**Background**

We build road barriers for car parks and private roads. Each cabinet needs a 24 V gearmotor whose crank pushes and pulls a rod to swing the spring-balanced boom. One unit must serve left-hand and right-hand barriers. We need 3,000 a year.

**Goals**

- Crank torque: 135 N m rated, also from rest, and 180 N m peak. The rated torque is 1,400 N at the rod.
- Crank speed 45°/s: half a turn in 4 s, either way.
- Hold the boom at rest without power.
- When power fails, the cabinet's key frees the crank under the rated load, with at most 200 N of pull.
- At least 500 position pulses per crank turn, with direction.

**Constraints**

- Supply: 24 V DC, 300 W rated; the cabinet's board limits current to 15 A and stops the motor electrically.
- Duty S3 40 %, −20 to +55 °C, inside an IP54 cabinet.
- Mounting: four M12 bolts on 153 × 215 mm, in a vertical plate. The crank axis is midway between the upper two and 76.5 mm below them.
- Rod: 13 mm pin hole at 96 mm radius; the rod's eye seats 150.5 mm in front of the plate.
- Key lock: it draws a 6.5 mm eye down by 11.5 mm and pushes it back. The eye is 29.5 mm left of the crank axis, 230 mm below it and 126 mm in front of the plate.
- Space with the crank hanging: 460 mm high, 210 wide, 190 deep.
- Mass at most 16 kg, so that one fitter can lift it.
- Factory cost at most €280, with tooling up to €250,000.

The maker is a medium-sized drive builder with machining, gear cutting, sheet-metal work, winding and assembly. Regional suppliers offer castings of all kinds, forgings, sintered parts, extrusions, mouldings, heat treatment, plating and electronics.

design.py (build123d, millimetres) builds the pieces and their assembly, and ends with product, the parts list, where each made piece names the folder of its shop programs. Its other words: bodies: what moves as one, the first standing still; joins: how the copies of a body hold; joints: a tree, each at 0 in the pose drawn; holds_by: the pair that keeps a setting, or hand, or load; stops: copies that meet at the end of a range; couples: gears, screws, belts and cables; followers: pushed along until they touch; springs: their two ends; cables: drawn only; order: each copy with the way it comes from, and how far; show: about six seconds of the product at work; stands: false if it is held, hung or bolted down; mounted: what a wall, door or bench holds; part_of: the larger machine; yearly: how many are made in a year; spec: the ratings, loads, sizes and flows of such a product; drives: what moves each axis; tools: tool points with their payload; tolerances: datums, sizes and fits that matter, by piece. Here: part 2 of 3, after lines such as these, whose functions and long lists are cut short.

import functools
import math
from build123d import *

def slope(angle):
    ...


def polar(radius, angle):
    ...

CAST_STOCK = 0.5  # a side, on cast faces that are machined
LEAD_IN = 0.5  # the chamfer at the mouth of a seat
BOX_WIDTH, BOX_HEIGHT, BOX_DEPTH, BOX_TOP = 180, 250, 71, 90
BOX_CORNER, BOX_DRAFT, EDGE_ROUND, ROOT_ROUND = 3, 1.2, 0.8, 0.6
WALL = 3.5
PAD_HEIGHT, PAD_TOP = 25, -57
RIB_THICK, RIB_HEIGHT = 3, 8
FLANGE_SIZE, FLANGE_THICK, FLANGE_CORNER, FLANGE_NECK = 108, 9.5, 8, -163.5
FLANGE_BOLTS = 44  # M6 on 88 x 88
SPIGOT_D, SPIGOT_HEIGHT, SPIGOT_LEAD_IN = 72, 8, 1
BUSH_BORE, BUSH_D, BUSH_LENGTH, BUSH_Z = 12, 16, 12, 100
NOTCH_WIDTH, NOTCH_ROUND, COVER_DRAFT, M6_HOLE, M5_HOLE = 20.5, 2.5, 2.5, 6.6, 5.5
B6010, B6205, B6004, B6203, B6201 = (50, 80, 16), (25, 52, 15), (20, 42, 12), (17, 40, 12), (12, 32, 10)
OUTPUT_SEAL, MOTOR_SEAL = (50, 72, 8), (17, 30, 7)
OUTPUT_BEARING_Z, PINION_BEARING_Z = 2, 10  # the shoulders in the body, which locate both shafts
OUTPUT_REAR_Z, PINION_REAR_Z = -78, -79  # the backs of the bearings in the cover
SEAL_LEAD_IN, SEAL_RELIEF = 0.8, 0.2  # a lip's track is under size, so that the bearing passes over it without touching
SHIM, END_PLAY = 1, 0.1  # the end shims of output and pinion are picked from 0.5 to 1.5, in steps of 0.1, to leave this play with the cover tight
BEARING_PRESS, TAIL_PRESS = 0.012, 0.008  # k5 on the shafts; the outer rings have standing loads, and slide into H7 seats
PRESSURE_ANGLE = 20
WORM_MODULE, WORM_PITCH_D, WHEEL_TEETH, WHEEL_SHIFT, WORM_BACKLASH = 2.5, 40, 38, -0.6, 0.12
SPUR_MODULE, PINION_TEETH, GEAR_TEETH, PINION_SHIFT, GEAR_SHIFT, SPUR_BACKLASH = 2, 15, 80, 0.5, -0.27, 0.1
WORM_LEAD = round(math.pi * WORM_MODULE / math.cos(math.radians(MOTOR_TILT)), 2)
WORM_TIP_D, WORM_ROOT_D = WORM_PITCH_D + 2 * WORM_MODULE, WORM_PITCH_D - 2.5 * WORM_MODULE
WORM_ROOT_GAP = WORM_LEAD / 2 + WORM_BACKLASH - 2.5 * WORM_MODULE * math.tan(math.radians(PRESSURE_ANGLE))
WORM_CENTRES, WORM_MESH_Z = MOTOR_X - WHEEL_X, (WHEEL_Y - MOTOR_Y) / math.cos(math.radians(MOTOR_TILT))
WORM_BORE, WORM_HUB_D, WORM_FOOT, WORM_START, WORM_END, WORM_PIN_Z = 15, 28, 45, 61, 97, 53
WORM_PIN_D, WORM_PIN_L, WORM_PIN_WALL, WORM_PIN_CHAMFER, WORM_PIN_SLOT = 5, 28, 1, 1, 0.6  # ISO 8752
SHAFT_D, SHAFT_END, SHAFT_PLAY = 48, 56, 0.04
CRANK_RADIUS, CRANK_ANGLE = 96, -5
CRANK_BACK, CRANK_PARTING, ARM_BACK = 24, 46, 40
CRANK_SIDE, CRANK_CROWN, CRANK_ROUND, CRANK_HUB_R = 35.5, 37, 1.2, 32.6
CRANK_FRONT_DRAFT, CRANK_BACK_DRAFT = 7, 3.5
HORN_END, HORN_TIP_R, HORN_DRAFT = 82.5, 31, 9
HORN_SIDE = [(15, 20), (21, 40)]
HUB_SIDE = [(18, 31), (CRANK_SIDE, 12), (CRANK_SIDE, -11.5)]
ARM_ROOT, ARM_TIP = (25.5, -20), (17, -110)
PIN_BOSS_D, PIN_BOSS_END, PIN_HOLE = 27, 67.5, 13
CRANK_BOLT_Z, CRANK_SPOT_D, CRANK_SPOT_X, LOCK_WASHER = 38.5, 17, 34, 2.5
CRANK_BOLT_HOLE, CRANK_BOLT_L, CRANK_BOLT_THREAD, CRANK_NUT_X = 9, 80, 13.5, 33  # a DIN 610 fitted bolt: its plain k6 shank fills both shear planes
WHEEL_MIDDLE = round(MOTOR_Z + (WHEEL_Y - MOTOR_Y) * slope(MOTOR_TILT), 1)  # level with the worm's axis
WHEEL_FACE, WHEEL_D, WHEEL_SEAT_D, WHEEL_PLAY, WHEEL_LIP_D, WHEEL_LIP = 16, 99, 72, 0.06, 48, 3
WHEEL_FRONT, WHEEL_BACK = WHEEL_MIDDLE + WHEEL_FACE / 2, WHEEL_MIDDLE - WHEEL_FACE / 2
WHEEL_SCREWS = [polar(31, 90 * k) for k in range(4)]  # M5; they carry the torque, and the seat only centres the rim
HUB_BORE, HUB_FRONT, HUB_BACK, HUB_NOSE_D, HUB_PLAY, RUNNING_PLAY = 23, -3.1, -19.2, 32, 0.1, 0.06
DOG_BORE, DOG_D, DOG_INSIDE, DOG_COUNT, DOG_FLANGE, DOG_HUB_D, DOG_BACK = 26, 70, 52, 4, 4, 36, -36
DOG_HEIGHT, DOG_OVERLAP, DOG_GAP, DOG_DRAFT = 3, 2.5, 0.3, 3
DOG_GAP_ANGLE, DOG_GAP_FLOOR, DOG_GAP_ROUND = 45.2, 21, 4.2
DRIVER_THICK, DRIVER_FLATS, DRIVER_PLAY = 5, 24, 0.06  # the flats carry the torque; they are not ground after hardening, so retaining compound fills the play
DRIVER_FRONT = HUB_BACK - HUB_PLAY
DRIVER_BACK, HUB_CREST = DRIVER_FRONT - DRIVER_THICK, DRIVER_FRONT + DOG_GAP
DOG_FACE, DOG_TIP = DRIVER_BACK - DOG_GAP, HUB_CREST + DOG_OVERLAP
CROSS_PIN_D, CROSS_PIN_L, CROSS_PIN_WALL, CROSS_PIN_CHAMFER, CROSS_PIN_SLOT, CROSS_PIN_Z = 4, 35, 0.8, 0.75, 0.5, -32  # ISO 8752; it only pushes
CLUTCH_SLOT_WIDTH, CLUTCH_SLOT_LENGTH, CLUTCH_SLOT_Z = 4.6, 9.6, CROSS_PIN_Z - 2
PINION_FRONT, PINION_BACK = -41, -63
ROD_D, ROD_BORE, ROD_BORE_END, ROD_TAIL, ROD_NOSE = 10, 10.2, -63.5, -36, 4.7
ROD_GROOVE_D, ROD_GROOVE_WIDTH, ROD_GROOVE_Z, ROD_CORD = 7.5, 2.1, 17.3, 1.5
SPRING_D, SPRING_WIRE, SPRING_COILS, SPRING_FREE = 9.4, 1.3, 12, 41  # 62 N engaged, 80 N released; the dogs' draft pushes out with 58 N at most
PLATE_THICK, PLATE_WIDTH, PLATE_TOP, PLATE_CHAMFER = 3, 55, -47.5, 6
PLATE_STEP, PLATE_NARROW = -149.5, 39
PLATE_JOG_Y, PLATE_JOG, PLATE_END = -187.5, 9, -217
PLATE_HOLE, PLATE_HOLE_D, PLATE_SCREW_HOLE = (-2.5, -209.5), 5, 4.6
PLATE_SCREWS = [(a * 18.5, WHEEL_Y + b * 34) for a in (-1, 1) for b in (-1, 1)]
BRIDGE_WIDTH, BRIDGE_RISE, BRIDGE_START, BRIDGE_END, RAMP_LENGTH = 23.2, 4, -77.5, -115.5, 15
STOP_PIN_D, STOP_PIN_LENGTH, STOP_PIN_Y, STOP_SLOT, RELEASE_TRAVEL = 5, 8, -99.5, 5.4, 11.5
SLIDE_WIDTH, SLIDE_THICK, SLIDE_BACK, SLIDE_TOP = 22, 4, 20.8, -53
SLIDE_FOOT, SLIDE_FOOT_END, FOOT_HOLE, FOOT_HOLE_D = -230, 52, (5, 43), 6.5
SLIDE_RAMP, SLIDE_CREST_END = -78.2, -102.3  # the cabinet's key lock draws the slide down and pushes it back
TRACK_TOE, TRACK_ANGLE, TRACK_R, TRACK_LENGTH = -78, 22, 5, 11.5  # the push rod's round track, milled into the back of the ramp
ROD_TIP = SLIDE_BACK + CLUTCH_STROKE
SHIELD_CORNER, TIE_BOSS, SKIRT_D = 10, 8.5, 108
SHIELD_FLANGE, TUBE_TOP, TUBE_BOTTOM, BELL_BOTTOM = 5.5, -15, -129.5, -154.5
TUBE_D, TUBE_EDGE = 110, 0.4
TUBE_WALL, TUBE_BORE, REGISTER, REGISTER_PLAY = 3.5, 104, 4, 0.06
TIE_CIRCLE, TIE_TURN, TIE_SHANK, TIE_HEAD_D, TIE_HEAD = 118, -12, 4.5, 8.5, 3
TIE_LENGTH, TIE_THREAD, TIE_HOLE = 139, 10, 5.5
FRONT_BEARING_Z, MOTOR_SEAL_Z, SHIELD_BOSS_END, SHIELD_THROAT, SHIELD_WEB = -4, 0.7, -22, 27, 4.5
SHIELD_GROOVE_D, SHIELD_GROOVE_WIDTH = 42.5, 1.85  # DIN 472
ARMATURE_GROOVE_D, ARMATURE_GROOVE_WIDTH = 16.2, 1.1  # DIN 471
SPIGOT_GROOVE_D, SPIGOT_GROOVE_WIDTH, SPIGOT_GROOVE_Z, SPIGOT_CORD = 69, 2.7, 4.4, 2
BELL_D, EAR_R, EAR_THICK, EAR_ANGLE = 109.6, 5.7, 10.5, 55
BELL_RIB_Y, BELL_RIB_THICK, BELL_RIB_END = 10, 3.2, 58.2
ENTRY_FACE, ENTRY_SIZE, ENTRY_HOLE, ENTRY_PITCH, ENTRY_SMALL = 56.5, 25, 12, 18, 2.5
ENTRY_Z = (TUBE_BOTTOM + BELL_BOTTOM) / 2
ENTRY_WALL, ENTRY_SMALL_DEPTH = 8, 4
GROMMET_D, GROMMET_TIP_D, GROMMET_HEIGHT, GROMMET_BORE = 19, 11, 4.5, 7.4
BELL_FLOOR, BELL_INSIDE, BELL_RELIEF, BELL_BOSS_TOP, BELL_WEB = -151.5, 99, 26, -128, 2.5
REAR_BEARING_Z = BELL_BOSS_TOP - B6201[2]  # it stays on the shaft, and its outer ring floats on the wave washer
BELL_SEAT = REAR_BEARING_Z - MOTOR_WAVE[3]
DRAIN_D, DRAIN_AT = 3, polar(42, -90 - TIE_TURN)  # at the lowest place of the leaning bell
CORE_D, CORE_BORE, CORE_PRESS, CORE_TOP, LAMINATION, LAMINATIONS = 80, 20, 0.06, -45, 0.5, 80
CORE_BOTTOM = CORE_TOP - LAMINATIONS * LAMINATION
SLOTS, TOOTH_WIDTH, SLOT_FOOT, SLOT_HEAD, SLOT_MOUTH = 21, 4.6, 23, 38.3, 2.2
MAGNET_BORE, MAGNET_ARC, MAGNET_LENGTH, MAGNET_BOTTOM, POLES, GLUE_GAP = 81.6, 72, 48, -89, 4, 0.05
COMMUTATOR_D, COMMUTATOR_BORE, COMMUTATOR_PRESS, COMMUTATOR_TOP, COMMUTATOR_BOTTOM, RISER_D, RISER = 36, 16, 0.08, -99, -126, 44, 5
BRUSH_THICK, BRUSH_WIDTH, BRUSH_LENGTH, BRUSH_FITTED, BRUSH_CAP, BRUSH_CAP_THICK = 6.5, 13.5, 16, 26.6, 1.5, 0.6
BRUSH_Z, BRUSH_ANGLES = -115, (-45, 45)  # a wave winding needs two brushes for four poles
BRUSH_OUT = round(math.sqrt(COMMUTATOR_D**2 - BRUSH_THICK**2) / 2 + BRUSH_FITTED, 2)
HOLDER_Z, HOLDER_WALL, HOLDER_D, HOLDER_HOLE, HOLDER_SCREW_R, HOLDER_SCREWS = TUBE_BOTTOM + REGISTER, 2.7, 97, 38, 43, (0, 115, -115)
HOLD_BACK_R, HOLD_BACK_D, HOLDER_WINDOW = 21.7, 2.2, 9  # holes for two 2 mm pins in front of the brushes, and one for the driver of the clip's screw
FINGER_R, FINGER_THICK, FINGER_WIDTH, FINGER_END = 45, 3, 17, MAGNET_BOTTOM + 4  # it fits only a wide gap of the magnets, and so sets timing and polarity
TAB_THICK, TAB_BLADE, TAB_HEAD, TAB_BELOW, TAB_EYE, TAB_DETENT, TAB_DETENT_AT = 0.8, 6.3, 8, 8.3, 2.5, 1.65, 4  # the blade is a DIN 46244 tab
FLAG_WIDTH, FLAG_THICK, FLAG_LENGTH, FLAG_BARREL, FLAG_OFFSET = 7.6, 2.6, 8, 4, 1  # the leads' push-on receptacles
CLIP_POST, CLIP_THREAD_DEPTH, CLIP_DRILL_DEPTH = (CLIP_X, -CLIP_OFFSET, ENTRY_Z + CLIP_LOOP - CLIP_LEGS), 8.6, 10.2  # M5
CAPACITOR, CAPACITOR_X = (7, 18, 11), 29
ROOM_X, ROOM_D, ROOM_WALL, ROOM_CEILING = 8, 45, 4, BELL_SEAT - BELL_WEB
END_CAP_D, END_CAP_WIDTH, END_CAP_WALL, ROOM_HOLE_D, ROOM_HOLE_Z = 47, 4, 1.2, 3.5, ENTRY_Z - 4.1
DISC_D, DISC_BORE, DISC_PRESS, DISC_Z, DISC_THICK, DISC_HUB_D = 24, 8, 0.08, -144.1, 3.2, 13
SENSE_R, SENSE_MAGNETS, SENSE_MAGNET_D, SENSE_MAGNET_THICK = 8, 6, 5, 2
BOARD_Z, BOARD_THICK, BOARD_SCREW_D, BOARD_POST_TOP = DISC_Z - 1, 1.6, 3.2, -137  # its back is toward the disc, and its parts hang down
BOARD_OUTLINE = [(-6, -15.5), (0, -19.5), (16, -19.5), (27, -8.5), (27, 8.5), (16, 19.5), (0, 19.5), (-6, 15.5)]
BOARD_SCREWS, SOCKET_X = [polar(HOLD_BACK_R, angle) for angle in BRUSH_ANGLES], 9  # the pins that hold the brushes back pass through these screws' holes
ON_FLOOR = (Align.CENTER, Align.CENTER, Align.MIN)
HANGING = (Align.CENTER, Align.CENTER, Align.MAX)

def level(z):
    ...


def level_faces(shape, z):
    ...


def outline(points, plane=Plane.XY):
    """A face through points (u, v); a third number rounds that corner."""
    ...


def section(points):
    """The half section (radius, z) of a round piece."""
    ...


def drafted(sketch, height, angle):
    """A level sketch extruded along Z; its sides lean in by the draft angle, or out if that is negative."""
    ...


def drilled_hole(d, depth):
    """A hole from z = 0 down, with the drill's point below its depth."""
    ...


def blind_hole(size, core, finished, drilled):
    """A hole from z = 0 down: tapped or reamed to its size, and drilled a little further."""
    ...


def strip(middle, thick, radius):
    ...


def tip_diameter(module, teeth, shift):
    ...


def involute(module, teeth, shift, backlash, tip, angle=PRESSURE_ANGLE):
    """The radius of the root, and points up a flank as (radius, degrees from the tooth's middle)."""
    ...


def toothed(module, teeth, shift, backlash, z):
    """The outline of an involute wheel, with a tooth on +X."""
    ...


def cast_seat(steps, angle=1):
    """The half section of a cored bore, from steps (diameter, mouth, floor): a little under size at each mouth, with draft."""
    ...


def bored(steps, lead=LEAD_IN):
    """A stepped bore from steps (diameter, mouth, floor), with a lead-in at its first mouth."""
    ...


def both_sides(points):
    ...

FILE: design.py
@functools.cache
def crank_forging():
    hub, front = [(*p, 2.5) for p in HUB_SIDE], SHAFT_END - CRANK_PARTING
    arm = [(*ARM_ROOT, 2.5), (*ARM_TIP, 6)]
    with BuildPart() as crank:
        add(drafted(outline(both_sides(hub + arm), level(CRANK_PARTING)), front, CRANK_FRONT_DRAFT))
        fillet(crank.faces().sort_by(Axis.Z)[-1].edges(), CRANK_ROUND)
        with BuildPart():
            add(drafted(outline(both_sides(hub + arm), level(CRANK_PARTING)), CRANK_BACK - CRANK_PARTING, CRANK_BACK_DRAFT))
            # behind the arm only a round hub is left
            with BuildPart(mode=Mode.SUBTRACT):
                with Locations((0, ARM_ROOT[1] + 1, ARM_BACK)):
                    Box(BOX_WIDTH, BOX_WIDTH, ARM_BACK, align=(Align.CENTER, Align.MAX, Align.MAX))
                with Locations((0, 0, CRANK_BACK - 1)):
                    Cone(CRANK_HUB_R - 0.8, CRANK_HUB_R + 0.8, ARM_BACK - CRANK_BACK + 2, align=ON_FLOOR, mode=Mode.SUBTRACT)
        with BuildPart() as horn:
            crown = [(CRANK_CROWN - (CRANK_PARTING - CRANK_BACK) * slope(CRANK_BACK_DRAFT), CRANK_BACK), (CRANK_CROWN, CRANK_PARTING), (HORN_TIP_R, HORN_END)]
            revolve(section([(0, CRANK_BACK), *crown, (0, HORN_END)]), Axis.Z)
            with BuildPart(mode=Mode.INTERSECT):
                sides = outline(both_sides([(HORN_SIDE[0][0] - 3, HORN_SIDE[0][1] - 10), HORN_SIDE[1]]), level(CRANK_PARTING))
                add(drafted(sides, HORN_END - CRANK_PARTING + 1, HORN_DRAFT))
                add(drafted(sides, CRANK_BACK - CRANK_PARTING - 1, CRANK_FRONT_DRAFT - 2))
            fillet([e for e in horn.edges() if e.center().Z > SHAFT_END and e.center().Y > SHAFT_D / 2 - 2], 1)
        with Locations((0, -CRANK_RADIUS, CRANK_PARTING)):
            rise = PIN_BOSS_END - CRANK_PARTING
            Cone(PIN_BOSS_D / 2 + rise * slope(CRANK_BACK_DRAFT), PIN_BOSS_D / 2, rise, align=ON_FLOOR)
        # the bore is sunk from both sides, to a web
        sunk = SHAFT_D / 2 - 1
        revolve(section([(0, HORN_END), (sunk, HORN_END), (sunk - 3.2, CRANK_PARTING + 3, 4), (0, CRANK_PARTING + 3)]), Axis.Z, mode=Mode.SUBTRACT)
        revolve(section([(0, CRANK_BACK), (sunk, CRANK_BACK), (sunk - 2.2, CRANK_PARTING - 3, 4), (0, CRANK_PARTING - 3)]), Axis.Z, mode=Mode.SUBTRACT)
    return crank.part


def make_crank():
    with BuildPart() as crank:
        add(crank_forging())
        add(bored([(SHAFT_D, CRANK_BACK, HORN_END)]), mode=Mode.SUBTRACT)
        with Locations((0, -CRANK_RADIUS, PIN_BOSS_END)):
            Cylinder(PIN_HOLE / 2, PIN_BOSS_END, align=HANGING, mode=Mode.SUBTRACT)
        for side, seat in ((-1, CRANK_SPOT_X), (1, CRANK_NUT_X)):  # a seat for the cross bolt or its nut
            with Locations(Location((side * CRANK_SIDE, 0, CRANK_BOLT_Z), (0, side * 90, 0))):
                CounterBoreHole(CRANK_BOLT_HOLE / 2, CRANK_SPOT_D / 2, CRANK_SIDE - seat, CRANK_SIDE)
    return crank.part


# ---------------------------------------------------------------- pinion shaft, worm wheel, clutch and release

PINION_SHOULDER = PINION_BEARING_Z - B6004[2] - SHIM
PINION_REAR_SHOULDER, PINION_TAIL, PINION_JOURNAL = PINION_REAR_Z + B6004[2], PINION_REAR_Z + 0.5, B6004[0] + BEARING_PRESS


def pinion_shaft_profile(stock=0):
    """Its outside from the front to the rear, with stock on the ground seats."""
    journal, hub, dog = PINION_JOURNAL / 2 + stock, (HUB_BORE - RUNNING_PLAY) / 2 + stock, (DOG_BORE - RUNNING_PLAY) / 2 + stock
    tip, nose = tip_diameter(SPUR_MODULE, PINION_TEETH, PINION_SHIFT) / 2, PINION_BEARING_Z - 0.2
    return [
        (journal - 1, nose), (journal, nose - 1), (journal, PINION_SHOULDER), (hub - 0.5, PINION_SHOULDER), (hub, PINION_SHOULDER - 0.5),
        (hub, DRIVER_FRONT), (dog - 0.4, DRIVER_FRONT), (dog, DRIVER_FRONT - 0.4), (dog, PINION_FRONT), (tip - 1, PINION_FRONT), (tip, PINION_FRONT - 1),
        (tip, PINION_BACK + 1), (tip - 1, PINION_BACK), (DOG_BORE / 2, PINION_BACK), (DOG_BORE / 2, PINION_REAR_SHOULDER),
        (journal, PINION_REAR_SHOULDER), (journal, PINION_TAIL + 1), (journal - 1, PINION_TAIL),
    ]


def make_pinion_shaft():
    profile = pinion_shaft_profile()
    with BuildPart() as shaft:
        revolve(section([(0, ROD_BORE_END), (ROD_BORE / 2, ROD_BORE_END), (ROD_BORE / 2, profile[0][1]), *profile, (0, PINION_TAIL)]), Axis.Z)
        with BuildPart(mode=Mode.SUBTRACT):  # the gaps between the teeth
            with Locations((0, 0, PINION_BACK)):
                Cylinder(DOG_BORE, PINION_FRONT - PINION_BACK, align=ON_FLOOR)
            extrude(toothed(SPUR_MODULE, PINION_TEETH, PINION_SHIFT, SPUR_BACKLASH, PINION_BACK), amount=PINION_FRONT - PINION_BACK, dir=(0, 0, 1), mode=Mode.SUBTRACT)
        with BuildSketch(level(DRIVER_BACK)):  # six flats for the driver
            Circle(DOG_BORE)
            RegularPolygon((DRIVER_FLATS - DRIVER_PLAY) / 2, 6, major_radius=False, mode=Mode.SUBTRACT)
        extrude(amount=DRIVER_THICK, mode=Mode.SUBTRACT)
        with BuildSketch(Plane.YZ):  # the slot in which the cross pin slides
            with Locations((0, CLUTCH_SLOT_Z)):
                SlotOverall(CLUTCH_SLOT_LENGTH, CLUTCH_SLOT_WIDTH, rotation=90)
        extrude(amount=DOG_BORE, both=True, mode=Mode.SUBTRACT)
    return shaft.part


def gap_corners(inset=0):
    """A gap between two dogs, on +X, with radial flanks."""
    apex, floor, out = inset / math.sin(math.radians(DOG_GAP_ANGLE / 2)), DOG_GAP_FLOOR + inset, WHEEL_SEAT_D / 2 + 2
    side = [(out, (out - apex) * slope(DOG_GAP_ANGLE / 2)), (floor, (floor - apex) * slope(DOG_GAP_ANGLE / 2), DOG_GAP_ROUND - inset)]
    return [*side, *[(x, -y, *radius) for x, y, *radius in side[::-1]]]


def dog_gaps(z, first):
    """What is milled away between the dogs; first is the angle of one gap's middle."""
    with BuildSketch(level(z)) as gaps:
        with PolarLocations(0, DOG_COUNT, first):
            add(outline(gap_corners()))
    return gaps.sketch


def hub_profiles():
    """The wheel hub's outside and its bore, both from the dogs to the front."""
    bore, nose, seat, lip = HUB_BORE / 2, HUB_NOSE_D / 2, (WHEEL_SEAT_D - WHEEL_PLAY) / 2, WHEEL_FRONT - WHEEL_LIP
    outside = [(nose, HUB_BACK), (nose + 1, HUB_CREST), (seat, HUB_CREST), (seat, lip - 1), (seat - 1, lip), (nose, lip), (nose, HUB_FRONT)]
    return outside, [(bore + LEAD_IN, HUB_BACK), (bore, HUB_BACK + LEAD_IN), (bore, HUB_FRONT)]


def make_wheel_hub():
    outside, inside = hub_profiles()
    with BuildPart() as hub:
        revolve(section(outside + inside[::-1]), Axis.Z)
        add(drafted(dog_gaps(HUB_CREST, 180 / DOG_COUNT), DOG_HEIGHT, DOG_DRAFT), mode=Mode.SUBTRACT)
        with Locations(*WHEEL_SCREWS):
            Hole(5 / 2)
    return hub.part


HOB_R, THROAT_R = WORM_TIP_D / 2 + WORM_MODULE / 4, WORM_CENTRES - tip_diameter(WORM_MODULE, WHEEL_TEETH, WHEEL_SHIFT) / 2
THROAT_HALF = math.sqrt(THROAT_R**2 - (WORM_CENTRES - WHEEL_D / 2) ** 2)


def wheel_slice(offset):
    """The shift, backlash and pressure angle with which the wheel meets the worm so far from its middle plane."""
    pitch_line = WORM_CENTRES - WORM_MODULE * WHEEL_TEETH / 2
    reach = math.hypot(pitch_line, offset)
    shift, lean = WHEEL_SHIFT + (HOB_R - math.sqrt(HOB_R**2 - offset**2)) / WORM_MODULE, slope(PRESSURE_ANGLE) * pitch_line / reach
    return shift, WORM_BACKLASH + 2 * shift * WORM_MODULE * lean - (2 * reach - WORM_PITCH_D) * slope(PRESSURE_ANGLE), math.degrees(math.atan(lean))


def make_worm_wheel():
    out, lip, middle = WHEEL_D / 2, WHEEL_FRONT - WHEEL_LIP, 180 / WHEEL_TEETH
    with BuildPart() as gap:  # as a hob of the worm's size leaves it, so that the flanks wrap the thread across the whole face
        for offset in (k * (WHEEL_FACE + 1) / 6 for k in range(-3, 4)):
            shift, backlash, angle = wheel_slice(offset)
            root, flank = involute(WORM_MODULE, WHEEL_TEETH, shift, backlash, out + 0.2, angle)
            side = [polar(r, middle - half) for r, half in flank]
            corner = side[0][1] - (side[0][0] - root) * slope(PRESSURE_ANGLE)
            with BuildSketch(level(WHEEL_MIDDLE + offset)):
                with BuildLine():
                    one, other = Spline(*side), Spline(*[(x, -y) for x, y in side])
                    FilletPolyline(one @ 0, (root, corner), (root, -corner), other @ 0, radius=0.38 * WORM_MODULE)
                    Line(one @ 1, other @ 1)
                make_face()
        loft()
    with BuildPart() as wheel:
        with Locations((0, 0, WHEEL_MIDDLE)):
            Cylinder(out, WHEEL_FACE)
            Torus(WORM_CENTRES, THROAT_R, mode=Mode.SUBTRACT)  # the throat
        add(bored([(WHEEL_SEAT_D, WHEEL_BACK, lip), (WHEEL_LIP_D, lip, WHEEL_FRONT)]), mode=Mode.SUBTRACT)
        with Locations(*WHEEL_SCREWS):
            Hole(M5_HOLE / 2)
        with PolarLocations(0, WHEEL_TEETH, middle):
            add(gap.part, mode=Mode.SUBTRACT)
    return wheel.part


def make_clutch_driver():
    with BuildPart() as driver:
        with BuildSketch(level(DRIVER_BACK)):
            Circle(DOG_D / 2)
            add(dog_gaps(0, 180 / DOG_COUNT), mode=Mode.SUBTRACT)
            RegularPolygon(DRIVER_FLATS / 2, 6, major_radius=False, mode=Mode.SUBTRACT)
        extrude(amount=DRIVER_THICK)
    return driver.part


def dog_profiles():
    """The dog's outside and its inside, both from the fingers to the back."""
    bore, out, hub, flange = DOG_BORE / 2, DOG_D / 2, DOG_HUB_D / 2, DOG_FACE - DOG_FLANGE
    outside = [(out, DOG_TIP), (out, flange + LEAD_IN), (out - LEAD_IN, flange), (hub, flange), (hub, DOG_BACK + LEAD_IN), (hub - LEAD_IN, DOG_BACK)]
    return outside, [(DOG_INSIDE / 2, DOG_TIP), (DOG_INSIDE / 2, DOG_FACE), (bore, DOG_FACE), (bore, DOG_BACK + LEAD_IN), (bore + LEAD_IN, DOG_BACK)]


def make_clutch_dog():
    outside, inside = dog_profiles()
    with BuildPart() as dog:
        revolve(section(outside + inside[::-1]), Axis.Z)
        extrude(dog_gaps(DOG_FACE, 0), amount=DRIVER_FRONT - DOG_FACE, dir=(0, 0, 1), mode=Mode.SUBTRACT)
        add(drafted(dog_gaps(DRIVER_FRONT, 0), DOG_TIP - DRIVER_FRONT, -DOG_DRAFT), mode=Mode.SUBTRACT)
        with Locations(Location((0, 0, CROSS_PIN_Z), (0, 90, 0))):
            Cylinder(CROSS_PIN_D / 2, DOG_HUB_D + 1, mode=Mode.SUBTRACT)
    return dog.part


ROD_NECK, ROD_SHOULDER = (ROD_NOSE, ROD_TIP - ROD_NOSE), ROD_TIP - ROD_NOSE - 0.5


def make_push_rod():
    out, groove, half = (ROD_D - RUNNING_PLAY) / 2, ROD_GROOVE_D / 2, ROD_GROOVE_WIDTH / 2
    with BuildPart() as rod:
        with BuildSketch(Plane.XZ):
            with BuildLine():
                RadiusArc((0, ROD_TIP), ROD_NECK, ROD_NOSE)
                Polyline(
                    ROD_NECK, (out, ROD_SHOULDER), (out, ROD_GROOVE_Z + half), (groove, ROD_GROOVE_Z + half), (groove, ROD_GROOVE_Z - half),
                    (out, ROD_GROOVE_Z - half), (out, ROD_TAIL + LEAD_IN), (out - LEAD_IN, ROD_TAIL), (0, ROD_TAIL), (0, ROD_TIP),
                )
            make_face()
        revolve(axis=Axis.Z)
        with Locations(Location((0, 0, CROSS_PIN_Z), (0, 90, 0))):
            Cylinder(CROSS_PIN_D / 2, ROD_D + 1, mode=Mode.SUBTRACT)
    return rod.part


def make_clutch_spring():
    with BuildPart() as spring:
        with BuildSketch():
            Circle(SPRING_D / 2)
            Circle(SPRING_D / 2 - SPRING_WIRE, mode=Mode.SUBTRACT)
        extrude(amount=ROD_TAIL - ROD_BORE_END)
    return spring.part


PLATE_MIDDLE = PAD_HEIGHT + PLATE_THICK / 2
PLATE_LINE = [(PLATE_TOP, PLATE_MIDDLE), (PLATE_JOG_Y, PLATE_MIDDLE), (PLATE_JOG_Y - PLATE_JOG, PLATE_MIDDLE + PLATE_JOG), (PLATE_END, PLATE_MIDDLE + PLATE_JOG)]
BRIDGE_LINE = [
    (PLATE_TOP, PLATE_MIDDLE), (BRIDGE_START, PLATE_MIDDLE), (BRIDGE_START - RAMP_LENGTH, PLATE_MIDDLE + BRIDGE_RISE),
    (BRIDGE_END, PLATE_MIDDLE + BRIDGE_RISE), (BRIDGE_END - BRIDGE_RISE, PLATE_MIDDLE), (PLATE_STEP, PLATE_MIDDLE),
]
BRIDGE_SPAN = (BRIDGE_START + 1, BRIDGE_END - BRIDGE_RISE - 2)
SLIDE_MIDDLE = SLIDE_BACK + SLIDE_THICK / 2
SLIDE_LINE = [
    (SLIDE_TOP, SLIDE_MIDDLE), (SLIDE_RAMP, SLIDE_MIDDLE), (SLIDE_RAMP - RAMP_LENGTH, SLIDE_MIDDLE + BRIDGE_RISE), (SLIDE_CREST_END, SLIDE_MIDDLE + BRIDGE_RISE),
    (SLIDE_CREST_END - BRIDGE_RISE, SLIDE_MIDDLE), (SLIDE_FOOT - SLIDE_THICK / 2, SLIDE_MIDDLE), (SLIDE_FOOT - SLIDE_THICK / 2, SLIDE_FOOT_END),
]
PLATE_BEND, SLIDE_BEND = 3, 3.2
TRACK = Location((0, TRACK_TOE, SLIDE_BACK), (90 - TRACK_ANGLE, 0, 0)) * Pos(0, -TRACK_R, 0)  # its Z is the track's axis, from the toe


def plate_outline(end):
    half, narrow = PLATE_WIDTH / 2, PLATE_NARROW - PLATE_WIDTH / 2
    return [(-half, end), (narrow, end), (narrow, PLATE_STEP), (half, PLATE_STEP), *both_sides([(half, PLATE_TOP - PLATE_CHAMFER), (half - PLATE_CHAMFER, PLATE_TOP)])]


def make_release_plate():
    top, foot = BRIDGE_SPAN
    with BuildPart() as plate:
        extrude(strip(PLATE_LINE, PLATE_THICK, PLATE_BEND), amount=PLATE_WIDTH, both=True)
        extrude(outline(plate_outline(PLATE_END)), amount=2 * PAD_HEIGHT, dir=(0, 0, 1), mode=Mode.INTERSECT)
        # a bridge, lanced along both sides, makes room for the slide's ramp
        with Locations((0, (top + foot) / 2)):
            Box(BRIDGE_WIDTH, top - foot, 2 * PAD_HEIGHT, align=ON_FLOOR, mode=Mode.SUBTRACT)
        extrude(strip(BRIDGE_LINE, PLATE_THICK, PLATE_BEND), amount=BRIDGE_WIDTH / 2, both=True)
        with BuildSketch():
            with Locations((0, STOP_PIN_Y - RELEASE_TRAVEL / 2)):
                SlotOverall(RELEASE_TRAVEL + STOP_PIN_D, STOP_SLOT, rotation=90)
            with Locations(*PLATE_SCREWS):
                Circle(PLATE_SCREW_HOLE / 2)
            with Locations(PLATE_HOLE):
                Circle(PLATE_HOLE_D / 2)
        extrude(amount=2 * PAD_HEIGHT, mode=Mode.SUBTRACT)
    return plate.part


def make_release_slide():
    with BuildPart() as slide:
        extrude(strip(SLIDE_LINE, SLIDE_THICK, SLIDE_BEND), amount=SLIDE_WIDTH / 2, both=True)  # its ramp
        with BuildPart(mode=Mode.PRIVATE) as track:
            with BuildSketch(Plane.XZ):
                SlotCenterToCenter(2 * TRACK_LENGTH, 2 * TRACK_R, rotation=90)
                split(bisect_by=Plane.YZ)
            revolve(axis=Axis.Z)
        add(TRACK * track.part, mode=Mode.SUBTRACT)
        with Locations((0, STOP_PIN_Y)):
            Cylinder(STOP_PIN_D / 2, 2 * PAD_HEIGHT, align=ON_FLOOR, mode=Mode.SUBTRACT)
        with Locations(Location((FOOT_HOLE[0], SLIDE_FOOT, FOOT_HOLE[1]), (90, 0, 0))):  # for the cabinet's key lock
            Cylinder(FOOT_HOLE_D / 2, 3 * SLIDE_THICK, mode=Mode.SUBTRACT)
    return slide.part


# ---------------------------------------------------------------- motor


def worm_profile():
    """Its outside before the thread is cut, from the tip down."""
    root, tip, hub = WORM_ROOT_D / 2 - 0.5, WORM_TIP_D / 2, WORM_HUB_D / 2
    return [(root, WORM_END), (tip, WORM_END - 2), (tip, WORM_START), (hub, WORM_START), (hub, WORM_FOOT)]


def make_worm():
    # After hardening its flanks are lapped in place of thread grinding, and the bore is ground true to them
    bore, root, tip = WORM_BORE / 2, WORM_ROOT_D / 2, WORM_TIP_D / 2
    flare = (tip + 0.5 - root) * slope(PRESSURE_ANGLE)
    first = WORM_MESH_Z - 4 * WORM_LEAD  # on +X the thread has a gap at the mesh, and so a ridge on the wheel's side
    with BuildPart() as worm:
        revolve(section([(bore, WORM_END), *worm_profile(), (bore + LEAD_IN, WORM_FOOT), (bore, WORM_FOOT + LEAD_IN)]), Axis.Z)
        with BuildPart(mode=Mode.PRIVATE) as groove:
            with BuildLine():
                Helix(WORM_LEAD, WORM_LEAD, WORM_PITCH_D / 2)
            sweep(section([(root, -WORM_ROOT_GAP / 2), (tip + 0.5, -WORM_ROOT_GAP / 2 - flare), (tip + 0.5, WORM_ROOT_GAP / 2 + flare), (root, WORM_ROOT_GAP / 2)]), is_frenet=True)
        for turn in range(1, 7):
            with Locations((0, 0, first + turn * WORM_LEAD)):
                add(groove.part, mode=Mode.SUBTRACT)
        with Locations(Location((0, 0, WORM_PIN_Z), (0, 90, 0))):
            Cylinder(WORM_PIN_D / 2, WORM_HUB_D + 1, mode=Mode.SUBTRACT)
    return worm.part


ARMATURE_SHOULDER, ARMATURE_TAIL = FRONT_BEARING_Z - B6203[2], DISC_Z + 0.3
ARMATURE_SEATS = [  # diameter, and where it ends, from the tip down; core, commutator and disc sit on knurls
    (BUSH_BORE - 0.04, BUSH_Z - 1), (WORM_BORE - 0.02, WORM_FOOT), (MOTOR_SEAL[0] - SEAL_RELIEF, MOTOR_SEAL_Z - 1), (B6203[0] + BEARING_PRESS, ARMATURE_SHOULDER), (22, CORE_TOP),
    (CORE_BORE + CORE_PRESS, COMMUTATOR_TOP), (COMMUTATOR_BORE + COMMUTATOR_PRESS, BELL_BOSS_TOP), (B6201[0] + TAIL_PRESS, REAR_BEARING_Z), (DISC_BORE, ARMATURE_TAIL),
]

ARMATURE_TIP, ARMATURE_JOURNALS = BUSH_Z + BUSH_LENGTH - 0.5, (0, 1, 2, 3, 7)  # the ground seats: of bush, worm, seal and the two bearings


def motor_shaft_profile(stock=0):
    """Its outside from the tip down, each seat with a lead-in, and stock on those that are ground."""
    points, top = [], ARMATURE_TIP
    sizes = [0, *[d for d, _ in ARMATURE_SEATS], 0]
    radii = [d / 2 + stock * (k - 1 in ARMATURE_JOURNALS) for k, d in enumerate(sizes)]
    for k, (d, end) in enumerate(ARMATURE_SEATS, 1):
        for z, way in ((top, -1), (end, 1)):
            step = d - sizes[k + way]
            lead = step / 2 if step < 1.7 else 0.4
            corner = [(max(d / 2 - lead, radii[k + way]), z), (radii[k], z + way * 0.8)] if lead > 0 else [(radii[k], z)]
            points += corner[::-way]
        top = end
    return [p for p, q in zip(points, [None, *points]) if q is None or math.dist(p, q) > 1e-6]


def make_motor_shaft():
    with BuildPart() as shaft:
        revolve(section([(0, ARMATURE_TIP), *motor_shaft_profile(), (0, ARMATURE_TAIL)]), Axis.Z)
        with BuildSketch(level(FRONT_BEARING_Z)):
            Circle(B6203[0])
            Circle(ARMATURE_GROOVE_D / 2, mode=Mode.SUBTRACT)
        extrude(amount=ARMATURE_GROOVE_WIDTH, mode=Mode.SUBTRACT)
        with Locations(Location((0, 0, WORM_PIN_Z), (0, 90, 0))):
            Cylinder(WORM_PIN_D / 2, WORM_HUB_D, mode=Mode.SUBTRACT)
    return shaft.part


def slot_outline(inset=0, mouth=True):
    """A winding slot on +X, between teeth with parallel sides."""
    def half(radius):
        return radius * slope(180 / SLOTS) - (TOOTH_WIDTH / 2 + inset) / math.cos(math.pi / SLOTS)

    foot, head = SLOT_FOOT + inset, SLOT_HEAD - inset
    side = [(foot, half(foot), 0.6), (head, half(head), 1), *([(head, SLOT_MOUTH / 2), (CORE_D / 2 + 1, SLOT_MOUTH / 2)] if mouth else [])]
    return [*[(p[0], -p[1], *p[2:]) for p in side], *side[::-1]]


def make_lamination():
    with BuildPart() as lamination:
        with BuildSketch():
            Circle(CORE_D / 2)
            Circle(CORE_BORE / 2, mode=Mode.SUBTRACT)
            with PolarLocations(0, SLOTS):
                add(outline(slot_outline()), mode=Mode.SUBTRACT)
        extrude(amount=LAMINATION)
    return lamination.part


def make_winding():
    with BuildPart() as winding:
        with BuildSketch(level(CORE_BOTTOM - 2)):
            with PolarLocations(0, SLOTS):
                add(outline(slot_outline(0.05, mouth=False)))
        extrude(amount=CORE_TOP - CORE_BOTTOM + 4)
        for face, end in ((CORE_TOP + 1, CORE_TOP + 13), (CORE_BOTTOM - 1, COMMUTATOR_TOP)):
            revolve(section([(14, face), (SLOT_HEAD + 0.4, face), (SLOT_HEAD + 0.4, end, 8), (14, end, 3)]), Axis.Z)
    return winding.part


def make_commutator():
    with BuildPart() as commutator:
        revolve(section([
            (COMMUTATOR_BORE / 2, COMMUTATOR_TOP), (RISER_D / 2, COMMUTATOR_TOP), (RISER_D / 2, COMMUTATOR_TOP - RISER), (COMMUTATOR_D / 2, COMMUTATOR_TOP - RISER),
            (COMMUTATOR_D / 2, COMMUTATOR_BOTTOM + 1), (COMMUTATOR_D / 2 - 1, COMMUTATOR_BOTTOM), (COMMUTATOR_BORE / 2, COMMUTATOR_BOTTOM),
        ]), Axis.Z)
        with BuildSketch(level(COMMUTATOR_BOTTOM)):  # the undercuts between its bars
            with PolarLocations(COMMUTATOR_D / 2 + 2.2, SLOTS):
                Rectangle(6, 0.6)
        extrude(amount=COMMUTATOR_TOP - COMMUTATOR_BOTTOM, mode=Mode.SUBTRACT)
    return commutator.part


def make_field_magnet():
    inner, outer = MAGNET_BORE / 2, TUBE_BORE / 2 - GLUE_GAP
    with BuildPart() as magnet:
        revolve(section([(inner, 0), (outer, 0), (outer, MAGNET_LENGTH), (inner, MAGNET_LENGTH)]), Axis.Z, MAGNET_ARC)
    return magnet.part


def make_motor_tube():
    out, raw, bore, foot = TUBE_D / 2, TUBE_D / 2 - TUBE_WALL, TUBE_BORE / 2, TUBE_BOTTOM + REGISTER + 1
    with BuildPart() as tube:  # bored for the spigots, and down to a step on which the magnets stand
        revolve(section([
            (out, TUBE_BOTTOM), (out, TUBE_TOP), (bore + LEAD_IN, TUBE_TOP), (bore, TUBE_TOP - LEAD_IN), (bore, MAGNET_BOTTOM), (raw, MAGNET_BOTTOM),
            (raw, foot), (bore, foot), (bore, TUBE_BOTTOM + LEAD_IN), (bore + LEAD_IN, TUBE_BOTTOM),
        ]), Axis.Z)
        chamfer(tube.edges().filter_by(GeomType.CIRCLE).group_by(SortBy.RADIUS)[-1], TUBE_EDGE)  # both outer edges are broken
    return tube.part


TIE_RODS = [polar(TIE_CIRCLE / 2, 45 + TIE_TURN + 90 * k) for k in range(4)]
REGISTER_R = (TUBE_BORE - REGISTER_PLAY) / 2
SHIELD_BORES = (  # diameter, mouth and floor, from below and from above
    [(B6203[1], SHIELD_BOSS_END, FRONT_BEARING_Z), (B6203[1] - 6, FRONT_BEARING_Z, FRONT_BEARING_Z + 1), (SHIELD_THROAT, FRONT_BEARING_Z + 1, MOTOR_SEAL_Z)],
    [(MOTOR_SEAL[1], SPIGOT_HEIGHT, MOTOR_SEAL_Z)],
)


@functools.cache
def shield_casting(stock=0):
    """The motor's shield before its bores are cut, with stock on the faces that are turned."""
    spigot, boss = (SPIGOT_D - REGISTER_PLAY) / 2 + stock, B6203[1] / 2 + 4
    lean, foot, rim = stock * 0.4, TUBE_TOP - stock, TUBE_TOP - REGISTER
    with BuildPart() as shield:
        with BuildSketch(level(stock), mode=Mode.PRIVATE) as flange:
            RectangleRounded(FLANGE_SIZE + 0.2, FLANGE_SIZE + 0.2, SHIELD_CORNER)
        add(drafted(flange.sketch, -SHIELD_FLANGE - stock, 1))
        with Locations((0, 0, -SHIELD_FLANGE)):  # the skirt that stands on the tube
            Cone(SKIRT_D / 2 - 0.35, SKIRT_D / 2 - 0.1, -SHIELD_FLANGE - foot, align=HANGING)
        with BuildSketch(level(-SHIELD_FLANGE)):  # bosses for the tie rods
            with PolarLocations(TIE_CIRCLE / 2 - 4, 4, 45 + TIE_TURN):
                SlotCenterToCenter(8, 8.6)
        extrude(amount=SHIELD_FLANGE - TIE_BOSS, taper=3)
        revolve(section([(0, SPIGOT_HEIGHT), (spigot - lean, SPIGOT_HEIGHT), (spigot, 0), (0, 0)]), Axis.Z)
        revolve(section([(0, TUBE_TOP + 1), (REGISTER_R + stock, TUBE_TOP + 1), (REGISTER_R + stock - lean, rim), (0, rim)]), Axis.Z)
        # hollows above and below, four ribs and the bearing's boss
        revolve(section([(MOTOR_SEAL[1] / 2 + WALL, SPIGOT_HEIGHT), (MOTOR_SEAL[1] / 2 + WALL + 0.5, -1, 1.5), (SPIGOT_D / 2 - 5.5, -1, 1.5), (SPIGOT_D / 2 - 5, SPIGOT_HEIGHT)]), Axis.Z, mode=Mode.SUBTRACT)
        with BuildPart(mode=Mode.SUBTRACT):
            revolve(section([(boss - 1, rim), (boss - 1, -SHIELD_WEB), (TUBE_BORE / 2 - 3.5, -SHIELD_WEB, 2), (TUBE_BORE / 2 - 2.8, rim)]), Axis.Z)
            with BuildSketch(level(-SHIELD_WEB), mode=Mode.PRIVATE) as ribs:
                Rectangle(TUBE_D, RIB_THICK + 0.5)
                Rectangle(RIB_THICK + 0.5, TUBE_D)
            add(drafted(ribs.sketch, -RIB_HEIGHT, 3), mode=Mode.SUBTRACT)
        with Locations((0, 0, SHIELD_BOSS_END)):
            Cone(boss, boss + 0.8, -SHIELD_BOSS_END - 2, align=ON_FLOOR)
        fillet(level_faces(shield, -SHIELD_WEB).edges(), ROOT_ROUND)
    return shield.part


def make_motor_shield():
    seat, groove, spigot = B6203[1] / 2, FRONT_BEARING_Z - B6203[2], (SPIGOT_D - REGISTER_PLAY) / 2
    low, high, rim = SPIGOT_GROOVE_Z - SPIGOT_GROOVE_WIDTH / 2, SPIGOT_GROOVE_Z + SPIGOT_GROOVE_WIDTH / 2, TUBE_TOP - REGISTER
    with BuildPart() as shield:
        add(shield_casting())
        # seats of bearing, circlip and seal, and the O-ring's groove
        for steps in SHIELD_BORES:
            add(bored(steps), mode=Mode.SUBTRACT)
        for cut in (
            [(seat - 1, groove), (SHIELD_GROOVE_D / 2, groove), (SHIELD_GROOVE_D / 2, groove - SHIELD_GROOVE_WIDTH), (seat - 1, groove - SHIELD_GROOVE_WIDTH)],
            [(SPIGOT_GROOVE_D / 2, low), (spigot + 1, low), (spigot + 1, high), (SPIGOT_GROOVE_D / 2, high)],
            [(spigot - 0.5, SPIGOT_HEIGHT), (spigot + 0.5, SPIGOT_HEIGHT), (spigot + 0.5, SPIGOT_HEIGHT - 1)],
            [(REGISTER_R - 0.5, rim), (REGISTER_R + 0.5, rim), (REGISTER_R + 0.5, rim + 1)],
        ):
            revolve(section(cut), Axis.Z, mode=Mode.SUBTRACT)
        with GridLocations(2 * FLANGE_BOLTS, 2 * FLANGE_BOLTS, 2, 2):
            Cylinder(M6_HOLE / 2, SHIELD_FLANGE, align=HANGING, mode=Mode.SUBTRACT)
        with Locations(*TIE_RODS):
            Cylinder(2.5, TIE_BOSS, align=HANGING, mode=Mode.SUBTRACT)
    return shield.part


SMALL_THREAD_DEPTH, SMALL_DRILL_DEPTH = 7.3, 9  # M3
HOLDER_POSTS = [polar(HOLDER_SCREW_R, angle) for angle in HOLDER_SCREWS]
END_CAP_SEAT = BELL_BOTTOM + END_CAP_WIDTH


def bell_openings():
    """The way of the encoder's disc through the bearing's boss, and the drain."""
    with BuildPart() as openings:
        with Locations((0, 0, ROOM_CEILING)):
            Cone(BELL_RELIEF / 2, BELL_RELIEF / 2 + 0.5, BELL_BOSS_TOP - ROOM_CEILING, align=ON_FLOOR)
        with Locations((*DRAIN_AT, BELL_BOTTOM)):
            Cone(DRAIN_D / 2, DRAIN_D / 2 + 0.2, BELL_FLOOR - BELL_BOTTOM, align=ON_FLOOR)
    return openings.part


@functools.cache
def bell_casting(stock=0):
    """The end bell before its bores are cut, with stock on the faces that are turned. Its cable entry is on -X."""
    rod, top, rim = TIE_CIRCLE / 2, TUBE_BOTTOM + stock, TUBE_BOTTOM + REGISTER
    apex, under = rod + EAR_R / math.sin(math.radians(EAR_ANGLE)), TUBE_BOTTOM - EAR_THICK
    with BuildPart() as bell:
        revolve(section([(0, BELL_BOTTOM), (BELL_D / 2 - 0.45, BELL_BOTTOM), (BELL_D / 2, top), (REGISTER_R + stock, top), (REGISTER_R + stock * 0.6, rim), (0, rim)]), Axis.Z)
        with BuildPart(mode=Mode.PRIVATE) as ear:
            add(drafted(outline([(apex - 30 / slope(EAR_ANGLE), -30), (apex, 0, EAR_R), (apex - 30 / slope(EAR_ANGLE), 30)], level(top)), under - top, 1))
            with BuildSketch(level(under), mode=Mode.PRIVATE) as ribs:
                with Locations((BELL_RIB_END - 5, -BELL_RIB_Y), (BELL_RIB_END - 5, BELL_RIB_Y)):
                    SlotOverall(10, BELL_RIB_THICK)
            add(drafted(ribs.sketch, BELL_BOTTOM - under, 1))
        with BuildPart(mode=Mode.PRIVATE) as hollows:  # two pockets in each ear, and room under it for the tie rod's head
            for side in (-1, 1):
                add(drafted(outline([(55.3, side * 4.6, 0.7), (60.8, side * 4.6, 0.7), (52.8, side * 16.2, 0.7)], level(top)), -7 - stock, 3))
            with Locations((rod - 0.5, 0, BELL_BOTTOM)):
                Cone(BELL_RIB_Y - 1.3, BELL_RIB_Y - 1.7, under - BELL_BOTTOM, align=ON_FLOOR)
            with Locations((rod, 0, under)):
                Cone(TIE_HOLE / 2 + 0.2, TIE_HOLE / 2 + 0.2 - (top - under) * slope(1.5), top - under, align=ON_FLOOR)
        with PolarLocations(0, 4, 45):
            add(ear.part)
            add(hollows.part, mode=Mode.SUBTRACT)
        with BuildSketch(level(top), mode=Mode.PRIVATE) as pad:
            with Locations((-ENTRY_FACE - 0.15, 0)):
                Rectangle(ENTRY_WALL, ENTRY_SIZE, align=(Align.MIN, Align.CENTER))
        add(drafted(pad.sketch, BELL_BOTTOM - top, 0.7))
        # the inside, with the bearing's boss and posts for brush holder and clip
        with BuildPart(mode=Mode.SUBTRACT):
            wall, boss = BELL_INSIDE / 2, B6201[1] / 2 + WALL
            revolve(section([(0, rim), (wall, rim), (wall - 0.7, BELL_FLOOR, 1), (boss + 0.6, BELL_FLOOR), (boss, BELL_BOSS_TOP), (0, BELL_BOSS_TOP)]), Axis.Z)
            with BuildSketch(level(rim), mode=Mode.PRIVATE) as flat:
                with Locations((ENTRY_WALL - ENTRY_FACE - 0.4, 0)):
                    Rectangle(10, 2 * ENTRY_SIZE, align=(Align.MAX, Align.CENTER))
            add(drafted(flat.sketch, BELL_FLOOR - rim, -1.5), mode=Mode.SUBTRACT)
            with Locations((0, 0, BELL_FLOOR)), PolarLocations(rod - 0.5, 4, 45):
                Cone(BELL_RIB_Y + 2, BELL_RIB_Y + 1.4, under + 3 - BELL_FLOOR, align=ON_FLOOR, mode=Mode.SUBTRACT)
            with BuildSketch(level(BELL_FLOOR)):
                for angle in HOLDER_SCREWS:
                    with PolarLocations(HOLDER_SCREW_R + 5, 1, angle):
                        SlotCenterToCenter(10, 8.6)
            extrude(amount=HOLDER_Z - BELL_FLOOR, taper=1.5, mode=Mode.SUBTRACT)
        with Locations((*CLIP_POST[:2], BELL_FLOOR)):
            Cone(5.4, 5, CLIP_POST[2] - BELL_FLOOR, align=ON_FLOOR)
        # the encoder's room, open below, with two posts for the board
        with Locations((ROOM_X, 0, BELL_BOTTOM + 1)):
            Cone(ROOM_D / 2 + ROOM_WALL, ROOM_D / 2 + ROOM_WALL - 0.4, BELL_SEAT - BELL_BOTTOM - 1, align=ON_FLOOR)
        with BuildPart(mode=Mode.PRIVATE) as room:
            revolve(cast_seat([(END_CAP_D, BELL_BOTTOM, END_CAP_SEAT - CAST_STOCK), (ROOM_D, END_CAP_SEAT - CAST_STOCK, ROOM_CEILING)], 2), Axis.Z)
        with Locations((ROOM_X, 0)):
            add(room.part, mode=Mode.SUBTRACT)
        with Locations(*[(x, y, ROOM_CEILING) for x, y in BOARD_SCREWS]):
            Cone(3.9, 3.6, BOARD_POST_TOP - ROOM_CEILING, align=ON_FLOOR)
            Cone(3.2, 3.4, ROOM_CEILING - BOARD_Z, align=HANGING)
        add(bell_openings(), mode=Mode.SUBTRACT)
    return bell.part


def make_end_bell():
    rim = TUBE_BOTTOM + REGISTER
    with BuildPart() as bell:
        add(bell_casting())
        add(bored([(B6201[1], BELL_BOSS_TOP, BELL_SEAT)]), mode=Mode.SUBTRACT)
        revolve(section([(REGISTER_R - 0.5, rim), (REGISTER_R + 0.5, rim), (REGISTER_R + 0.5, rim - 1)]), Axis.Z, mode=Mode.SUBTRACT)
        with Locations((ROOM_X, 0)):
            add(bored([(END_CAP_D, BELL_BOTTOM, END_CAP_SEAT)]), mode=Mode.SUBTRACT)
        with Locations(*[(x, y, HOLDER_Z) for x, y in HOLDER_POSTS]):
            add(blind_hole(3, 2.5, SMALL_THREAD_DEPTH, SMALL_DRILL_DEPTH), mode=Mode.SUBTRACT)
        with Locations(*[(x, y, BOARD_Z) for x, y in BOARD_SCREWS]):  # M3, through
            Cylinder(3 / 2, BOARD_POST_TOP - BOARD_Z, align=ON_FLOOR, mode=Mode.SUBTRACT)
        with Locations(Location((ROOM_X - ROOM_D / 2, 0, ROOM_HOLE_Z), (0, 90, 0))):  # for the encoder's lead, drilled through the grommet's hole
            Cylinder(ROOM_HOLE_D / 2, 4 * ROOM_WALL, mode=Mode.SUBTRACT)
        with Locations(CLIP_POST):
            add(blind_hole(5, 4.2, CLIP_THREAD_DEPTH, CLIP_DRILL_DEPTH), mode=Mode.SUBTRACT)
        with Locations(Location((-ENTRY_FACE - 1, 0, ENTRY_Z), (0, -90, 0))):
            Cylinder(ENTRY_HOLE / 2, ENTRY_WALL + 3, align=HANGING, mode=Mode.SUBTRACT)
            with GridLocations(ENTRY_PITCH, ENTRY_PITCH, 2, 2):
                add(drilled_hole(ENTRY_SMALL, ENTRY_SMALL_DEPTH + 1), mode=Mode.SUBTRACT)
    return bell.part


TIE_SOCKET, TIE_SOCKET_DEPTH, TIE_CROWN = 3, 2, 1.2


def make_tie_rod():
    shank, head = TIE_SHANK / 2, TIE_HEAD_D / 2
    with BuildPart() as rod:
        revolve(section([
            (0, TIE_HEAD), (head, TIE_HEAD, TIE_CROWN), (head, 0), (shank, 0), (shank, TIE_THREAD - TIE_LENGTH), (2.5, TIE_THREAD - TIE_LENGTH), (2.5, -TIE_LENGTH), (0, -TIE_LENGTH),
        ]), Axis.Z)
        with BuildSketch(level(TIE_HEAD)):
            RegularPolygon(TIE_SOCKET / 2, 6, major_radius=False)
        extrude(amount=-TIE_SOCKET_DEPTH, mode=Mode.SUBTRACT)
    return rod.part


def grommet_profile():
    bore, shank, base = GROMMET_BORE / 2, ENTRY_HOLE / 2, GROMMET_D / 2
    return [
        (bore, GROMMET_HEIGHT), (GROMMET_TIP_D / 2, GROMMET_HEIGHT), (base - 1, 1), (base, 1), (base, 0), (shank, 0),
        (shank, -ENTRY_WALL), (shank + 1, -ENTRY_WALL), (shank + 1, -ENTRY_WALL - 0.6), (shank - 0.8, -ENTRY_WALL - 2.5), (bore, -ENTRY_WALL - 2.5),
    ]


def make_cable_grommet():
    with BuildPart() as grommet:
        revolve(section(grommet_profile()), Axis.Z)
    return grommet.part


HOLDER_TOP = HOLDER_Z + HOLDER_WALL
BRUSH_BOX_TOP = BRUSH_Z + (BRUSH_WIDTH + BRUSH_CAP) / 2 + 2.2


def brush_tunnel():
    """Along +X: the guide of the carbon, and behind it the wider room of spring and cap."""
    step = COMMUTATOR_D / 2 + BRUSH_LENGTH - 1
    with BuildPart() as tunnel:
        with Locations((step, 0, BRUSH_Z)):
            Box(step - HOLDER_HOLE / 2 + 1, BRUSH_THICK + 0.2, BRUSH_WIDTH + 0.2, align=(Align.MAX, Align.CENTER, Align.CENTER))
        with BuildSketch(Plane.YZ.offset(step), mode=Mode.PRIVATE) as small:
            with Locations((0, BRUSH_Z)):
                Rectangle(BRUSH_THICK + BRUSH_CAP + 0.2, BRUSH_WIDTH + BRUSH_CAP + 0.2)
        extrude(small.sketch, amount=HOLDER_D / 2 + 1 - step, taper=-0.6)
    return tunnel.part


def make_brush_holder():
    with BuildPart() as holder:
        with BuildSketch(level(HOLDER_TOP)):
            for angle in BRUSH_ANGLES:
                with PolarLocations(HOLDER_HOLE / 2 + 0.2, 1, angle):
                    Rectangle(HOLDER_D / 2 - HOLDER_HOLE / 2 - 0.8, BRUSH_THICK + BRUSH_CAP + 4.4, align=(Align.MIN, Align.CENTER))
        extrude(amount=BRUSH_BOX_TOP - HOLDER_TOP, taper=0.7)
        with BuildSketch(level(HOLDER_Z)):
            Circle(HOLDER_D / 2)
            Circle(HOLDER_HOLE / 2, mode=Mode.SUBTRACT)
            with Locations(*HOLDER_POSTS):
                Circle(1.7, mode=Mode.SUBTRACT)
            with Locations(CLIP_POST[:2]):
                Circle(HOLDER_WINDOW / 2, mode=Mode.SUBTRACT)
        extrude(amount=HOLDER_WALL)
        with BuildSketch(level(HOLDER_TOP)):
            with Locations((-FINGER_R, 0)):
                Rectangle(FINGER_THICK, FINGER_WIDTH)
        extrude(amount=FINGER_END - HOLDER_TOP, taper=0.55)
        chamfer(holder.faces().sort_by(Axis.Z)[-1].edges().filter_by(Axis.X), 1.5)
        with BuildSketch(level(HOLDER_TOP)):  # a fence for the capacitor
            with Locations((CAPACITOR_X, 0)):
                RectangleRounded(CAPACITOR[0] + 2.6, CAPACITOR[1] + 2.6, 1.3)
                Rectangle(CAPACITOR[0] + 0.2, CAPACITOR[1] + 0.2, mode=Mode.SUBTRACT)
        extrude(amount=2.5)
        for angle in BRUSH_ANGLES:
            with PolarLocations(0, 1, angle):
                add(brush_tunnel(), mode=Mode.SUBTRACT)
                with Locations((HOLD_BACK_R, 0, HOLDER_Z)):
                    Cylinder(HOLD_BACK_D / 2, BRUSH_Z - HOLDER_Z, align=ON_FLOOR, mode=Mode.SUBTRACT)
                with Locations((BRUSH_OUT, 0, BRUSH_Z)):  # slots for the terminal, through roof and floor
                    Box(TAB_THICK + 0.2, TAB_HEAD + 0.2, 20, align=(Align.MIN, Align.CENTER, Align.MIN), mode=Mode.SUBTRACT)
                    Box(TAB_THICK + 0.2, TAB_BLADE + 0.2, 20, align=(Align.MIN, Align.CENTER, Align.MAX), mode=Mode.SUBTRACT)
    return holder.part


TAB_SEAT = BRUSH_Z - (BRUSH_WIDTH + BRUSH_CAP) / 2 - 0.2
TAB_HOLES = [(TAB_EYE, BRUSH_Z - TAB_SEAT), (TAB_DETENT, HOLDER_Z - TAB_BELOW - TAB_SEAT + TAB_DETENT_AT)]  # the brush's cap is soldered in one, and the receptacle catches in the other


def terminal_outline():
    """From its shoulders, which stand on the holder's floor: the head above, the blade below."""
    top, tip = BRUSH_BOX_TOP + 1 - TAB_SEAT, HOLDER_Z - TAB_BELOW - TAB_SEAT
    return both_sides([(TAB_BLADE / 2 - 0.8, tip), (TAB_BLADE / 2, tip + 1), (TAB_BLADE / 2, 0), (TAB_HEAD / 2, 0), (TAB_HEAD / 2, top, 0.8)])


def make_brush_terminal():
    with BuildPart() as terminal:
        extrude(outline(terminal_outline()), amount=TAB_THICK, dir=(0, 0, 1))
        for d, y in TAB_HOLES:
            with Locations((0, y)):
                Hole(d / 2)
    return terminal.part


def make_encoder_disc():
    bore, hub, top = (DISC_BORE - DISC_PRESS) / 2, DISC_HUB_D / 2, REAR_BEARING_Z - DISC_Z
    with BuildPart() as disc:
        revolve(section([(bore, 0), (DISC_D / 2, 0), (DISC_D / 2 - 0.1, DISC_THICK), (hub, DISC_THICK, 1), (hub - 0.1, top), (bore + 0.4, top), (bore, top - 0.4)]), Axis.Z)
        with PolarLocations(SENSE_R, SENSE_MAGNETS):
            Cylinder(SENSE_MAGNET_D / 2 + 0.05, SENSE_MAGNET_THICK, align=ON_FLOOR, mode=Mode.SUBTRACT)
    return disc.part


def make_encoder_board():
    with BuildPart() as board:
        with BuildSketch():
            Polygon(*BOARD_OUTLINE, align=None)
            with Locations(*BOARD_SCREWS):
                Circle(BOARD_SCREW_D / 2, mode=Mode.SUBTRACT)
        extrude(amount=BOARD_THICK)
    return board.part


# ---------------------------------------------------------------- bought parts, to their standards' sizes

SOCKET = (11.6, 10, 4.8)  # a JST PH side-entry socket of four poles with its plug in


def make_encoder_connector():
    with BuildPart() as connector:
        Box(7.6, SOCKET[1], SOCKET[2], align=(Align.MIN, Align.CENTER, Align.MIN))
        with Locations((0, 0, 0.3)):
            Box(SOCKET[0] - 7.6, SOCKET[1] - 1, SOCKET[2] - 0.6, align=(Align.MAX, Align.CENTER, Align.MIN))
    return connector.part


def make_lead_receptacle():
    """It hangs on a tab that stands in the YZ plane; the lead leaves its barrel along Y."""
    with BuildPart() as receptacle:
        Box(FLAG_THICK, FLAG_WIDTH, FLAG_LENGTH + 1, align=HANGING)
        with Locations(Location((-FLAG_OFFSET, 0, -FLAG_LENGTH - FLAG_BARREL / 2), (90, 0, 0))):
            Cylinder(FLAG_BARREL / 2, FLAG_WIDTH)
            Cylinder(FLAG_BARREL / 2 - 0.4, FLAG_WIDTH, mode=Mode.SUBTRACT)
        Box(TAB_THICK, TAB_BLADE, FLAG_LENGTH, align=HANGING, mode=Mode.SUBTRACT)
        with Locations(Location((-TAB_THICK / 2, 0, TAB_DETENT_AT - FLAG_LENGTH), (0, 90, 0))):  # the dimple that catches in the tab's hole
            Cone(TAB_DETENT / 2 - 0.05, 0.3, 0.4, align=ON_FLOOR)
    return receptacle.part


def make_end_cap():
    out, inside = END_CAP_D / 2, END_CAP_D / 2 - 1.5 * END_CAP_WALL
    with BuildPart() as cap:
        revolve(section([(0, 0), (out, 0), (out, END_CAP_WIDTH - LEAD_IN), (out - LEAD_IN, END_CAP_WIDTH), (inside, END_CAP_WIDTH), (inside, END_CAP_WALL, 0.6), (0, END_CAP_WALL)]), Axis.Z)
    return cap.part


def make_suppression_capacitor():
    with BuildPart() as capacitor:
        Box(*CAPACITOR, align=ON_FLOOR)
        fillet(capacitor.edges().filter_by(Axis.Z), 0.6)
    return capacitor.part


def ring(bore, outside, length, edge=0):
    with BuildPart() as part:
        with BuildSketch():
            Circle(outside / 2)
            if bore:
                Circle(bore / 2, mode=Mode.SUBTRACT)
        extrude(amount=length)
        if edge:
            chamfer(part.edges().filter_by(GeomType.CIRCLE), edge)
    return part.part


def ball_track(bore, outside, width, play=0):
    with BuildPart() as track:
        with Locations((0, 0, width / 2)):
            Torus((bore + outside) / 4, 0.15 * (outside - bore) + play)
    return track.part


def make_inner_ring(bore, outside, width):
    with BuildPart() as part:
        add(ring(bore, bore + 0.32 * (outside - bore), width))
        add(ball_track(bore, outside, width, 0.1), mode=Mode.SUBTRACT)
    return part.part


def make_outer_ring(bore, outside, width):
    """With the balls, as one ring, and the cage or seals, which lie a little below its faces."""
    inner, land, out = bore / 2 + 0.16 * (outside - bore) + 0.1, outside / 2 - 0.14 * (outside - bore), outside / 2
    with BuildPart() as part:
        revolve(section([(inner, 0.3), (land, 0.3), (land, 0), (out, 0), (out, width), (land, width), (land, width - 0.3), (inner, width - 0.3)]), Axis.Z)
        add(ball_track(bore, outside, width))
    return part.part


def make_shaft_seal(bore, outside, width):
    """Its air side is at z = 0, and its lip lies on the track."""
    r, h = (bore - SEAL_RELIEF) / 2, (outside - bore + SEAL_RELIEF) / 2
    case = [(0.93, 0), (1, 0.1), (1, 0.9), (0.93, 1), (0.76, 1), (0.72, 0.95), (0.72, 0.28)]
    lip = [(0.3, 0.28), (0.25, 0.42), (0.3, 0.56), (0.3, 0.76), (0.36, 0.8), (0.36, 0.88), (0.3, 0.95), (0.23, 0.95), (0, 0.72), (0.205, 0.28), (0.22, 0)]
    with BuildPart() as seal:
        revolve(section([*[(r + a * h, b * width) for a, b in case], *[(r + a * width, b * width) for a, b in lip]]), Axis.Z)
    return seal.part


def make_o_ring(bore, cord):
    with BuildPart() as o_ring:
        Torus((bore + cord) / 2, cord / 2)
    return o_ring.part
